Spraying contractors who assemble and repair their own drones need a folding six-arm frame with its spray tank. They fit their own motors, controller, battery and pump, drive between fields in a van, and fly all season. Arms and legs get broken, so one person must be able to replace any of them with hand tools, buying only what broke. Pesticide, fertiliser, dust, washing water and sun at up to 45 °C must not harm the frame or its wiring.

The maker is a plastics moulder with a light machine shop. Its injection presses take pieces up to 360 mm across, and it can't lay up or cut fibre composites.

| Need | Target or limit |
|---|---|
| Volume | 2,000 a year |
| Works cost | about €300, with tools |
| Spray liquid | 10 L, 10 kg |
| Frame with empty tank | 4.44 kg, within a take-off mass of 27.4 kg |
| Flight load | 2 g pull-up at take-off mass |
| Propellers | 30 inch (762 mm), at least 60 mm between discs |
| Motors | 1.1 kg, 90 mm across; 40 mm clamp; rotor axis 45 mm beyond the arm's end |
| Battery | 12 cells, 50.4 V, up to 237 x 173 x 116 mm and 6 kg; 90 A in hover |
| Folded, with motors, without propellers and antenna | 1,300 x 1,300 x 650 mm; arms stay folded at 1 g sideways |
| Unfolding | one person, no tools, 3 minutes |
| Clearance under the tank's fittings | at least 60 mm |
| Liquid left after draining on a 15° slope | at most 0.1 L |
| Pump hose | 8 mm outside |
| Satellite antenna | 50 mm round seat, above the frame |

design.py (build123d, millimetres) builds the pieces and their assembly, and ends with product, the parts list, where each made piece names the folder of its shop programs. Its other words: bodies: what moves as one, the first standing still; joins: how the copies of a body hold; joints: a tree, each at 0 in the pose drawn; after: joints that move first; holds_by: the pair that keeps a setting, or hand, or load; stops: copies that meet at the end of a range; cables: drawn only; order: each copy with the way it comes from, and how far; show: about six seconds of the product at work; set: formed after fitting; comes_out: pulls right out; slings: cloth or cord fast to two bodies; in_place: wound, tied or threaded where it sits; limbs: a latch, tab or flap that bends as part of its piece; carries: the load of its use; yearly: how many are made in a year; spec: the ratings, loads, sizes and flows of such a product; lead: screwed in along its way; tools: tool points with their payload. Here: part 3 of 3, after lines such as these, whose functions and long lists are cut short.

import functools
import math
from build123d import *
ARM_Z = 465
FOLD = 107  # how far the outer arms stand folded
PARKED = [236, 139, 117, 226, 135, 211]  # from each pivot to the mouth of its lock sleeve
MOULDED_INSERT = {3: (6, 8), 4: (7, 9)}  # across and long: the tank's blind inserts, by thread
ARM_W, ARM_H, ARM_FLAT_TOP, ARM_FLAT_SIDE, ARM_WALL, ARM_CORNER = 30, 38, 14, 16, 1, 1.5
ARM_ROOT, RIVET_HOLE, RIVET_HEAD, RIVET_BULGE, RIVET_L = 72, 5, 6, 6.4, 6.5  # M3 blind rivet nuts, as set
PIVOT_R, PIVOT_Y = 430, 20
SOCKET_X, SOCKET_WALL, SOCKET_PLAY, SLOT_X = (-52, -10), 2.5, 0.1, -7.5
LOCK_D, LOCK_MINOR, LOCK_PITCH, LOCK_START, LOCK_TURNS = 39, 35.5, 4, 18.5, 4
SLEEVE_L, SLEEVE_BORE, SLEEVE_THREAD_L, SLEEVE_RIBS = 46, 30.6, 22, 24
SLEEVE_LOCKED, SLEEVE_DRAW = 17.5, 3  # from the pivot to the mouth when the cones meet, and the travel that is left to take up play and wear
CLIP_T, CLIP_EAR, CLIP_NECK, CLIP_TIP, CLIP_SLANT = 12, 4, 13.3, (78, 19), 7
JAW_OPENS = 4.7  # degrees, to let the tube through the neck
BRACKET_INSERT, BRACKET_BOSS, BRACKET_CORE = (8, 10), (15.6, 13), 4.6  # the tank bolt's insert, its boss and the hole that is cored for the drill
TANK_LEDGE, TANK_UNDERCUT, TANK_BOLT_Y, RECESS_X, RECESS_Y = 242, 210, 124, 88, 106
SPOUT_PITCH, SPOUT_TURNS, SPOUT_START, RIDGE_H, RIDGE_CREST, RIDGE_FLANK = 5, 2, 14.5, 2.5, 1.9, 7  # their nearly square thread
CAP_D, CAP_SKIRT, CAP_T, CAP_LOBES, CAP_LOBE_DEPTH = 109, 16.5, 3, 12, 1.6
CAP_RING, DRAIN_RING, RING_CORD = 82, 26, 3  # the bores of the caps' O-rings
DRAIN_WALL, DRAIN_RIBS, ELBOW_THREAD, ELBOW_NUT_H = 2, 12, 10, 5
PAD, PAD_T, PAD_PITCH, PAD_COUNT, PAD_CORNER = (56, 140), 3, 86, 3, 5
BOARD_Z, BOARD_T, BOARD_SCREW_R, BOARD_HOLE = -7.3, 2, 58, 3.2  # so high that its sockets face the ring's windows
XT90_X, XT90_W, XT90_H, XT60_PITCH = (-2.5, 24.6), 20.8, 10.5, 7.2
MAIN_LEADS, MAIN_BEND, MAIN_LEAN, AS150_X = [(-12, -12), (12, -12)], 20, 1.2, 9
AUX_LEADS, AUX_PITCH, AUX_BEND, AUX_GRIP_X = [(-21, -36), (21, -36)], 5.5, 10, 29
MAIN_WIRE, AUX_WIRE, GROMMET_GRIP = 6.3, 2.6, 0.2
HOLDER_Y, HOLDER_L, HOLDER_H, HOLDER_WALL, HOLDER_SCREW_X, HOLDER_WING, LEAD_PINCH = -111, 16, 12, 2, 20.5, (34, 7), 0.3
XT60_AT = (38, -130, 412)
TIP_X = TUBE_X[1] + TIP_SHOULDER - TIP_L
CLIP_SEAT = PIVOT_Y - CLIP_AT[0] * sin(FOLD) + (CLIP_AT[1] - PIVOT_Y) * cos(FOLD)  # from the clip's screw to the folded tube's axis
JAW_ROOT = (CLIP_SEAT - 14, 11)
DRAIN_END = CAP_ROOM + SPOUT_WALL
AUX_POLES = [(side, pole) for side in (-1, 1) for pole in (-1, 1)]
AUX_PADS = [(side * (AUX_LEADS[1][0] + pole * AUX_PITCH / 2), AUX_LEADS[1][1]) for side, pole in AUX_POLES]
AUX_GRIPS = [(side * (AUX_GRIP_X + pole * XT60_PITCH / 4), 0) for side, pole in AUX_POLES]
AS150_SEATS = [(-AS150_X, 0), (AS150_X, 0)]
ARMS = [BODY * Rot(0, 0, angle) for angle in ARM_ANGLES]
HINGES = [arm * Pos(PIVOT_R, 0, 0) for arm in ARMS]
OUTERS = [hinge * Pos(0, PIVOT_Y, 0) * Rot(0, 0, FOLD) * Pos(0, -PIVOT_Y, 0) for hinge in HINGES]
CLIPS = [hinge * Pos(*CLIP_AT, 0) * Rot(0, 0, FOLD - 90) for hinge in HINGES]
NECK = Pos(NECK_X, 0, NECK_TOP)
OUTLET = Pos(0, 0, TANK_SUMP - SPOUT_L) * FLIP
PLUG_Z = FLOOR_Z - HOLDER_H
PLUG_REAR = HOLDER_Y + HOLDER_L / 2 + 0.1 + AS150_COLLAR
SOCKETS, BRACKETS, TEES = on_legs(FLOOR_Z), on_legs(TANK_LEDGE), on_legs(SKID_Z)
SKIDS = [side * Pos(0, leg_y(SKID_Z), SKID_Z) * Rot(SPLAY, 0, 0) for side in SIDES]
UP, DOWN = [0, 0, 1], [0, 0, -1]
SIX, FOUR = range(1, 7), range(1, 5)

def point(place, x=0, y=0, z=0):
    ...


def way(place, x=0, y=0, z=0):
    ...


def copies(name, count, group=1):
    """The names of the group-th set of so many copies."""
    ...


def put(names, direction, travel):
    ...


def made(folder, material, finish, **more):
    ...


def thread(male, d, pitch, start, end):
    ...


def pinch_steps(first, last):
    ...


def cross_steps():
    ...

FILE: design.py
def arm_steps(k):
    arm, outer = ARMS[k - 1], OUTERS[k - 1]
    out, along, side = way(arm, x=1), way(outer, x=1), way(outer, y=1)
    top_bush, low_bush = copies("Pivot bush", 2, k)
    top_washer, low_washer = copies("Pivot washer", 2, k)
    return [
        {"group": f"plug {k}", "steps": [{"put": [f"Tube plug-{k}"]}, put(f"Plug insert-{k}", side, 8)]},
        {"group": f"tube {k}", "steps": [
            {"put": [f"Outer tube-{k}"]}, put(f"@plug {k}", way(outer, x=-1), 55), put(f"Hinge saddle-{k}", side, 20),
            put(f"Saddle screw-{k}", side, 12), put(top_bush, UP, 10), put(low_bush, DOWN, 10)]},
        {"group": f"sleeve {k}", "steps": [{"put": [f"Lock sleeve-{k}"]}, put(f"Sleeve ring-{k}", along, 10)]},
        {"group": f"arm {k}", "steps": [
            {"put": [f"Inner arm-{k}"]}, put(copies("Rivet nut", 2, 2 * k - 1), UP, 10), put(copies("Rivet nut", 2, 2 * k), DOWN, 10),
            put(f"Arm baffle-{k}", way(arm, x=-1), 35), put(f"Hinge fitting-{k}", out, 50), put(copies("Fitting screw", 2, 2 * k - 1), UP, 14), put(copies("Fitting screw", 2, 2 * k), DOWN, 14),
            put(f"@tube {k}", way(arm, y=1), 30), put(top_washer, UP, 10), put(f"Pivot bolt-{k}", UP, 55), put(low_washer, DOWN, 12), put(f"Pivot nut-{k}", DOWN, 12),
            put(f"Transport clip-{k}", along, 320), put(f"Clip bolt-{k}", UP, 45), put(f"Clip nut-{k}", DOWN, 10),
            put(f"@sleeve {k}", along, 260), put(f"Tip sleeve-{k}", along, 60), put(f"Tip screw-{k}", side, 10)]},
        put(f"@arm {k}", out, 95),
        {"group": f"clamp {k}", "steps": [{"put": [f"Arm clamp-{k}"]}, put([f"Retaining insert-{k}", f"Canopy insert-{k}"], UP, 10)]},
        put(f"@clamp {k}", UP, 40), put(copies("Clamp screw", 4, k), UP, 30), put(f"Retaining screw-{k}", UP, 15),
    ]


def skid_steps(k):
    skid, tees = SKIDS[k - 1], (2 * k - 1, 2 * k)
    steps = [{"put": [f"Skid-{k}"]}]
    for tee, side in zip(tees, (-1, 1)):
        steps += [put(f"Skid tee-{tee}", way(skid, x=side), 210), put(f"Skid bolt-{tee}", way(skid, y=1), 35), put(f"Skid nut-{tee}", way(skid, y=-1), 8)]
    for end, side in zip(tees, (1, -1)):
        steps += [put(f"Skid cushion-{end}", way(skid, x=side), 165), put(f"Skid bung-{end}", way(skid, x=side), 15)]
    return [{"group": f"skid {k}", "steps": steps}, put(f"@skid {k}", way(skid, z=-1), 35)]


def main_lead(k, finish):
    """From the board down through its grommet, and close under the floor to its AS150 plug."""
    (x, y), ahead = MAIN_LEADS[k], [0, -1, 0]
    return {"d": MAIN_WIRE, "finish": finish, "through": [
        ["frame", [x, y, ARM_Z + BOARD_Z], DOWN], ["frame", [x, y, PLUG_Z + MAIN_BEND], DOWN], ["frame", [x, y - MAIN_BEND, PLUG_Z], ahead], ["frame", [AS150_SEATS[k][0], PLUG_REAR, PLUG_Z], ahead]]}


def pump_lead(k):
    """From the board down through its grommet, through the holder's grip, and out to its XT60 plug."""
    (x, y), (grip, _), (side, pole), ahead = AUX_PADS[k], AUX_GRIPS[k], AUX_POLES[k], [0, -1, 0]
    return {"d": AUX_WIRE, "finish": "red rubber" if pole > 0 else "black rubber", "through": [
        ["frame", [x, y, ARM_Z + BOARD_Z], DOWN], ["frame", [x, y, PLUG_Z + AUX_BEND], DOWN], ["frame", [x, y - AUX_BEND, PLUG_Z], ahead], ["frame", [grip, PLUG_REAR, PLUG_Z], ahead],
        ["frame", [grip, HOLDER_Y, PLUG_Z], ahead], ["frame", [side * XT60_AT[0], XT60_AT[1], XT60_AT[2] + pole * XT60_PITCH / 2], [side, 0, 0]]]}


NYLON, BLACK, CARBON, ANODISED = "PA6-GF30", "#212226 plastic", "#35353c plastic", "#1b1c22 anodised"
SCREWS = {
    "ISO7380 M3x8": ["Canopy screw", "Deck screw", "Board screw", "Saddle screw"], "ISO7380 M3x10": ["Fitting screw"], "ISO7380 M3x30": ["Skid bolt", "Leg bolt", "Holder screw"],
    "ISO7380 M4x8": ["Plate screw"], "ISO7380 M4x40": ["Clip bolt"], "ISO7380 M5x50": ["Pivot bolt"], "ISO7380 M6x45": ["Tank bolt"],
    "ISO4026 M3x4": ["Stalk screw"], "ISO4026 M3x6": ["Tip screw"], "ISO4762 M3x10": ["Retaining screw"], "ISO4762 M3x14": ["Pinch screw"], "ISO4762 M3x16": ["Ring screw"],
    "ISO4762 M4x12": ["Clamp screw", "Socket screw", "Foot screw"], "ISO7089 M5": ["Pivot washer"],
    "ISO10511 M3": ["Pinch nut", "Leg nut", "Skid nut", "Ring nut"], "ISO10511 M4": ["Clip nut"], "ISO7040 M5": ["Pivot nut"],
}
INSERTS = {"INSERT M3x4": ["Plug insert"], "INSERT M3x6": ["Canopy insert", "Deck insert", "Board insert", "Holder insert", "Retaining insert"], "INSERT M4x8": ["Clamp insert", "Socket insert"]}
JAWS = [(k, name, side) for k in SIX for name, side in (("upper", 1), ("lower", -1))]
STRAIGHT = {f"fold {k}": -FOLD for k in SIX}
THREAD_START = LOCK_START + LOCK_PITCH * LOCK_TURNS

product = {
    "name": "Six-arm folding spray drone frame, 10 L",
    "yearly": 2000,
    "pieces": {
        "Body": made("body", NYLON, BLACK),
        "Canopy": made("canopy", "ASA", "#ffa408 plastic"),
        "Canopy gasket": made("canopy_gasket", "silicone", "dark grey rubber"),
        "Deck": made("deck", "aluminium 5052-H32", ANODISED),
        "Power board": made("power_board", "FR4", "black plastic"),
        "Plug holder": made("plug_holder", NYLON + " V0", BLACK),
        "Antenna foot": made("antenna_foot", "aluminium 6061-T6", ANODISED),
        "Antenna seat": made("antenna_seat", NYLON, BLACK),
        "Arm seal": made("arm_seal", "rubber EPDM", "black rubber"),
        "Arm clamp": made("arm_clamp", NYLON, BLACK),
        "Inner arm": made("inner_arm", "aluminium 6063-T6", ANODISED),
        "Arm baffle": made("arm_baffle", "foam", "black rubber"),
        "Hinge fitting": made("hinge_fitting", NYLON, BLACK),
        "Hinge saddle": made("hinge_saddle", NYLON, BLACK),
        "Pivot bush": made("pivot_bush", "brass C360", "brass"),
        "Tube plug": made("tube_plug", NYLON, BLACK),
        "Lock sleeve": made("lock_sleeve", NYLON, BLACK, threads=[thread(False, LOCK_D, LOCK_PITCH, (0, 0, 0), (0, 0, SLEEVE_THREAD_L))]),
        "Tip sleeve": made("tip_sleeve", NYLON, BLACK),
        "Transport clip": made("transport_clip", NYLON, BLACK),
        "Leg socket": made("leg_socket", NYLON, BLACK),
        "Tank bracket": made("tank_bracket", NYLON, BLACK),
        "Skid tee": made("skid_tee", NYLON, BLACK),
        "Skid": made("skid", "aluminium 6061-T6", ANODISED),
        "Skid cushion": made("skid_cushion", "foam", "black rubber"),
        "Skid bung": made("skid_bung", "rubber EPDM", "black rubber"),
        "Tank": made("tank", "HDPE", "#e2e2e4 plastic"),
        "Filler neck": made("filler_neck", "HDPE", "#e2e2e4 plastic"),
        "Outlet spout": made("outlet_spout", "HDPE", "#e2e2e4 plastic"),
        "Filler cap": made("filler_cap", "PP", "#2b2a35 plastic"),
        "Vent button": made("vent_button", "PP", "#2b2a35 plastic"),
        "Tether": made("tether", "rubber EPDM", "dark grey rubber"),
        "Neck ring": made("neck_ring", "PP", BLACK),
        "Filter basket": made("filter_basket", "PP", "white plastic"),
        "Outlet cap": made("outlet_cap", "PP", BLACK),
        "Battery plate": made("battery_plate", "aluminium 6061-T6", ANODISED),
        "Battery pad": made("battery_pad", "foam", "black rubber"),  # this foam, and all the rest, is closed-cell EPDM
        "Outer tube": {"bought": "woven carbon fibre tube 30 x 28 x 362", "material": "carbon fibre", "finish": CARBON, "grams": 51},
        "Leg": {"bought": "woven carbon fibre tube 18 x 16 x 413", "material": "carbon fibre", "finish": BLACK, "grams": 34},
        "Antenna stalk": {"bought": "carbon fibre tube 6 x 3 x 70", "material": "carbon fibre", "finish": BLACK, "grams": 2.5},
        "Battery strap": {"bought": "hook-and-loop battery strap 20 mm", "material": "fabric", "finish": "black fabric", "grams": 8},
        "Grommet": {"bought": "split rubber grommet for an 18 mm hole and one 6 mm lead", "material": "rubber", "finish": "black rubber", "grams": 1.6},
        "Pump grommet": {"bought": "split rubber grommet for an 18 mm hole and two 2.5 mm leads", "material": "rubber", "finish": "black rubber", "grams": 1.7},
        "Blind grommet": {"bought": "blind rubber grommet for a 10 mm hole", "material": "rubber", "finish": "black rubber", "grams": 0.4},  # the builder pierces it for the antenna's and the pump's signal leads
        "Sleeve ring": {"bought": "ORING 30x2"},
        "Cap gasket": {"bought": f"ORING {CAP_RING}x{RING_CORD}", "material": "rubber FKM"},  # 60 Shore A, as is the outlet's
        "Outlet gasket": {"bought": f"ORING {DRAIN_RING}x{RING_CORD}", "material": "rubber FKM"},
        "Filter mesh": {"bought": "woven PP filter disc 61 mm, 50 mesh", "material": "PP", "finish": "white plastic", "grams": 0.4},
        "Vent valve": {"bought": "cartridge check valve 6.35 x 14.6 with FKM O-ring, opens at 5 mbar", "material": "PP", "finish": "white plastic", "grams": 0.5},
        "Motor socket": {"bought": "XT90PW right-angle socket 90 A 500 V", "material": "PA6", "finish": "yellow plastic", "grams": 7},
        "Pump plug": {"bought": "XT60 plug 60 A 500 V", "material": "PA6", "finish": "yellow plastic", "grams": 3.5},
        "Minus plug": {"bought": "AS150 bullet plug 150 A, female, black", "material": "PA6", "finish": "black plastic", "grams": 11},
        "Plus plug": {"bought": "AS150 anti-spark bullet plug 150 A, male, red", "material": "PA6", "finish": "red plastic", "grams": 11},
        "Elbow nut": {"bought": "nylon panel nut M10x1", "material": "PA6", "finish": "black plastic", "grams": 0.4, "threads": [thread(False, ELBOW_THREAD, 1, (0, 0, 0), (0, 0, ELBOW_NUT_H))]},
        "Outlet elbow": {"bought": "push-in swivel elbow for 8 mm hose, M10x1 with FKM O-ring", "material": "PBT", "finish": "black plastic", "grams": 12, "threads": [thread(True, ELBOW_THREAD, 1, (0, 0, 0), (0, 0, 9))]},
        "Tank washer": {"bought": "large washer ISO 7093 M6", "material": "stainless steel 304", "finish": "stainless steel", "grams": 2.8},
        "Tank spacer": {"bought": "aluminium spacer 8 x 6.2 x 32", "material": "aluminium 6061-T6", "finish": "aluminium", "grams": 1.7},
        "Bracket insert": {"bought": "knurled brass heat-set insert M6 x 10 for an 8 mm hole", "material": "brass C360", "finish": "brass", "grams": 2.3, "threads": [thread(False, 6, 1, (0, 0, 0), (0, 0, -BRACKET_INSERT[1]))]},
        "Rivet nut": {"bought": "countersunk blind rivet nut M3", "material": "aluminium 5052-H32", "finish": "aluminium", "grams": 0.25, "set": True, "threads": [thread(False, 3, 0.5, (0, 0, -ARM_WALL - 1), (0, 0, -RIVET_L))]},
        **{name: {"bought": f"knurled blind mould-in insert M{d}", "material": "aluminium 6061-T6", "finish": "aluminium", "grams": grams, "threads": [thread(False, d, pitch, (0, 0, 0), (0, 0, 1 - MOULDED_INSERT[d][1]))]}
           for name, d, pitch, grams in (("Pump insert", 3, 0.5, 0.5), ("Plate insert", 4, 0.7, 0.7))},
        **{name: {"bought": size, "finish": "stainless steel"} for size, names in SCREWS.items() for name in names},
        **{name: {"bought": size} for size, names in INSERTS.items() for name in names},
    },
    "bodies": {
        "frame": ["Body-1"],
        **{f"arm {k}": [f"{name}-{k}" for name in ("Outer tube", "Tube plug", "Plug insert", "Hinge saddle", "Saddle screw", "Tip sleeve", "Tip screw")] + copies("Pivot bush", 2, k) for k in SIX},
        **{f"sleeve {k}": [f"Lock sleeve-{k}", f"Sleeve ring-{k}"] for k in SIX},
        "cap": ["Filler cap-1", "Cap gasket-1", "Vent valve-1", "Vent button-1"],
        "outlet": ["Outlet cap-1", "Outlet gasket-1", "Outlet elbow-1", "Elbow nut-1"],
    },
    "joins": [
        *([name, "Body-1", "press"] for name in copies("Clamp insert", 24) + copies("Socket insert", 16) + copies("Deck insert", 6) + copies("Board insert", 6) + copies("Holder insert", 2)),
        *([f"{name}-{k}", f"Arm clamp-{k}", "press"] for k in SIX for name in ("Canopy insert", "Retaining insert")),
        *([f"Plug insert-{k}", f"Tube plug-{k}", "press"] for k in SIX),
        *([f"Bracket insert-{k}", f"Tank bracket-{k}", "press"] for k in FOUR),
        *([name, "Tank-1", "overmould"] for name in copies("Plate insert", 4) + copies("Pump insert", 4)),
        *([name, "Tank-1", "weld"] for name in ("Filler neck-1", "Outlet spout-1")),
        *([nut, f"Inner arm-{k}", "stake"] for k in SIX for nut in copies("Rivet nut", 4, k)),
        *([name, "Body-1", "snap"] for name in [*copies("Grommet", 2), *copies("Pump grommet", 2), "Blind grommet-1"]),
        *([f"{name}-{k}", f"Inner arm-{k}", "press"] for k in SIX for name in ("Arm seal", "Arm baffle")),
        *([f"Motor socket-{k}", "Power board-1", "solder"] for k in SIX),
        *([f"{name}-{k}", f"Outer tube-{k}", "glue"] for k in SIX for name in ("Tube plug", "Hinge saddle")),
        *([bush, f"Hinge saddle-{k}", "press"] for k in SIX for bush in copies("Pivot bush", 2, k)),
        *([f"{name}-{k}", f"Leg-{k}", "clamp"] for k in FOUR for name in ("Leg socket", "Tank bracket", "Skid tee")),
        *([f"{name}-{k}", f"Skid-{(k + 1) // 2}", "press"] for k in FOUR for name in ("Skid cushion", "Skid bung")),
        *([name, "Battery plate-1", "tie"] for name in copies("Battery strap", 2)),  # threaded through two slots and shut by hook and loop
        *([name, "Battery plate-1", "glue"] for name in copies("Battery pad", PAD_COUNT)),
        ["Antenna seat-1", "Antenna stalk-1", "glue"],
        ["Neck ring-1", "Tank-1", "clamp"],
        ["Filter basket-1", "Filler neck-1", "rests"],
        ["Filter mesh-1", "Filter basket-1", "weld"],  # heat-sealed all round
        ["Vent button-1", "Filler cap-1", "weld"],
        ["Vent valve-1", "Vent button-1", "press"],
        ["Cap gasket-1", "Filler cap-1", "press"],
        ["Outlet gasket-1", "Outlet cap-1", "press"],
    ],

    "joints": [
        # Folded, the clip holds 4 to 6 N m, and the pivot's drag, which its locknut sets, 1 more; at 1 g, an arm with a 1.1 kg motor on it asks 4.6.
        *({"name": f"fold {k}", "type": "hinge", "on": "frame", "moves": f"arm {k}", "at": point(HINGES[k - 1], y=PIVOT_Y), "axis": UP, "range": [-FOLD, 0],
           "after": {f"{name} jaw {k}": JAW_OPENS for name in ("upper", "lower")}, "holds_by": [f"Transport clip-{k}", f"Outer tube-{k}"]} for k in SIX),
        *({"name": f"lock {k}", "type": "turn-slide", "on": f"arm {k}", "moves": f"sleeve {k}", "at": point(OUTERS[k - 1], PARKED[k - 1]), "axis": way(OUTERS[k - 1], x=1),
           "range": [SLEEVE_LOCKED - PARKED[k - 1], TIP_X - SLEEVE_L - PARKED[k - 1]], "after": {f"fold {k}": -FOLD},
           "holds_by": [f"Sleeve ring-{k}", f"Outer tube-{k}"]} for k in SIX),
        # Each cap is tight at 0 and leaves its thread within three turns; the rest of its range is a straight lift
        {"name": "filler", "type": "screw", "on": "frame", "moves": "cap", "at": point(NECK), "axis": UP, "pitch": SPOUT_PITCH, "range": [0, 360 * (CAP_SKIRT + 1) / SPOUT_PITCH], "comes_out": True},
        {"name": "drain", "type": "screw", "on": "frame", "moves": "outlet", "at": point(OUTLET), "axis": DOWN, "pitch": SPOUT_PITCH, "range": [0, 360 * (CAP_SKIRT + 1) / SPOUT_PITCH], "comes_out": True},
    ],
    "limbs": [{"name": f"{name} jaw {k}", "of": f"Transport clip-{k}", "box": [[CLIP_SEAT - 4, -CLIP_T, min(side * 8, side * 30)], [CLIP_TIP[0] + 2, CLIP_T, max(side * 8, side * 30)]],
               "at": point(CLIPS[k - 1], JAW_ROOT[0], 0, side * JAW_ROOT[1]), "axis": way(CLIPS[k - 1], y=-side), "range": [0, JAW_OPENS]} for k, name, side in JAWS],
    "stops": [{"joint": f"fold {k}", "at": -FOLD, "between": [f"Outer tube-{k}", f"Hinge fitting-{k}"]} for k in SIX],
    "slings": [["Tether-1", "frame", "cap"]],
    # One rail: the builder's 12-cell battery, 44.4 V (50.4 full), 90 A in hover and 150 A at the most.
    # Battery > AS150 plugs > two 8 AWG leads > power board > six XT90 sockets (15 A each in hover) for the builder's speed controllers,
    # and > two 10 A blade fuses in holders (58 V, breaking 1 kA) > two 16 AWG pairs > XT60 plugs (3 A each) for the builder's pump and power module.
    # Pulling the AS150 plugs cuts everything; one is a pin and one a socket, so the battery can't be plugged in reversed.
    # Board, leads and plugs are soldered, tested and varnished as one harness. The plugs pass the floor's holes, split grommets then shut these,
    # and the plug holder takes the pull on all leads.
    "cables": [main_lead(0, "black rubber"), main_lead(1, "red rubber"), *(pump_lead(k) for k in range(len(AUX_POLES)))],
    "order": [
        {"put": ["Body-1"]},
        put(copies("Clamp insert", 24) + copies("Deck insert", 6) + copies("Board insert", 6), UP, 50),
        put(copies("Socket insert", 16) + copies("Holder insert", 2), DOWN, 12),
        {"group": "board", "steps": [{"put": ["Power board-1"]}, put(copies("Motor socket", 6), UP, 10)]},
        put("@board", UP, 55), put(copies("Board screw", 6), UP, 55),
        put([*copies("Grommet", 2), *copies("Pump grommet", 2), "Blind grommet-1"], DOWN, 10),
        *(put(f"Arm seal-{k}", way(ARMS[k - 1], x=1), 10) for k in SIX),
        put(copies("Leg socket", 4), DOWN, 20), put(copies("Socket screw", 16), DOWN, 45),
        *({"group": f"bracket {k}", "steps": [{"put": [f"Tank bracket-{k}"]}, put(f"Bracket insert-{k}", DOWN, 15)]} for k in FOUR),
        *(put(name, way(SOCKETS[k - 1], z=-1), travel) for k in FOUR for name, travel in ((f"Leg-{k}", 45), (f"@bracket {k}", 260))),
        *cross_steps(), *pinch_steps(0, 8),
        put("Plug holder-1", DOWN, 10), put(["Minus plug-1", "Plus plug-1"], DOWN, 15), put(copies("Pump plug", 2), [0, -1, 0], 45),
        put("Plug holder-2", DOWN, 15), put(copies("Holder screw", 2), DOWN, 40),
        {"group": "plate", "steps": [{"put": ["Battery plate-1"]}, put(copies("Battery pad", PAD_COUNT), UP, 10), {"put": copies("Battery strap", 2), "in_place": "threaded"}]},
        {"group": "cap", "steps": [{"put": ["Filler cap-1"]}, put("Vent button-1", UP, 20), put("Vent valve-1", DOWN, 25), put("Cap gasket-1", DOWN, 25)]},
        {"group": "outlet", "steps": [{"put": ["Outlet cap-1"]}, put("Elbow nut-1", UP, 20), put("Outlet elbow-1", DOWN, 12), put("Outlet gasket-1", UP, 20)]},
        {"group": "filter", "steps": [{"put": ["Filter basket-1"]}, put("Filter mesh-1", UP, 50)]},
        {"group": "tank", "steps": [
            {"put": ["Tank-1"]}, put(copies("Plate insert", 4), UP, 20), put(copies("Pump insert", 4), DOWN, 10),  # these stand in the tank's mould
            put("Filler neck-1", UP, 10), put("Outlet spout-1", DOWN, 10), put("@plate", UP, 45), put(copies("Plate screw", 4), UP, 20),
            {**put("@outlet", DOWN, 20), "lead": SPOUT_PITCH, "at": point(OUTLET)}, put("Neck ring-1", UP, 35), put("@filter", UP, 50), {**put("@cap", UP, 20), "lead": SPOUT_PITCH, "at": point(NECK)}]},
        put("@tank", DOWN, 340), put(copies("Tank spacer", 4), DOWN, 40), put(copies("Tank washer", 4), DOWN, 20), put(copies("Tank bolt", 4), DOWN, 55), *pinch_steps(8, 16),
        {"put": ["Tether-1"], "in_place": "opened"},  # its eye is stretched over the button's head
        put("Ring screw-1", [0, 1, 0], 30), put("Ring nut-1", [0, -1, 0], 10),
        *skid_steps(1), *skid_steps(2), *pinch_steps(16, 24),
        *(step for k in SIX for step in arm_steps(k)),
        put("Deck-1", UP, 20), put(copies("Deck screw", 6), UP, 15),
        put("Canopy gasket-1", UP, 15), put("Canopy-1", UP, 20), put(copies("Canopy screw", 6), UP, 25),
        put("Antenna foot-1", UP, 20), {"put": ["Foot screw-1"], "path": [[0, 0, -15], [0, 60, 0]]},
        {"group": "mast", "steps": [{"put": ["Antenna stalk-1"]}, put("Antenna seat-1", UP, 15)]},
        put("@mast", UP, 20), put("Stalk screw-1", [1, 0, 0], 10),
    ],
    "show": [
        {"move": {f"{name} jaw {k}": JAW_OPENS for k, name, _ in JAWS}, "seconds": 0.2},
        {"move": {f"fold {k}": -30 for k in SIX}, "seconds": 0.7},
        {"move": {**STRAIGHT, **{f"{name} jaw {k}": 0 for k, name, _ in JAWS}}, "seconds": 1.6},
        {"move": {f"lock {k}.slide": THREAD_START - PARKED[k - 1] for k in SIX}, "seconds": 1.2},
        {"move": {**{f"lock {k}.slide": SLEEVE_LOCKED - PARKED[k - 1] for k in SIX}, **{f"lock {k}.turn": (SLEEVE_LOCKED - THREAD_START) / LOCK_PITCH * 360 for k in SIX}}, "seconds": 1.5},
        {"move": {"filler": 900}, "seconds": 1},
        {"move": {"filler": 0}, "seconds": 1},
    ],
    "tools": [{"on": "Tank-1", "at": [0, 0, TANK_LEDGE], "payload_kg": 10}],
    "carries": [{"on": ["Tank-1"], "newtons": 100}, {"on": copies("Battery pad", PAD_COUNT), "newtons": 60}],
    "spec": {
        "grams": 4436,
        "volts": 50.4,
        "loads": [{"on": "Hinge fitting-1", "newtons": 230, "way": UP, "at": point(HINGES[0], SOCKET_X[1])}],  # bends the arm's root by 62 N m, as its rotor does in a 2 g pull-up at 27.4 kg
        "flows": [{"of": "water", "bar": 0.02, "in": point(NECK, z=-5), "out": point(OUTLET, -20, 0, DRAIN_END + 14), "bore": 1}],  # from the filler through the mesh, which sets the bore, to the pump's hose
    },
}
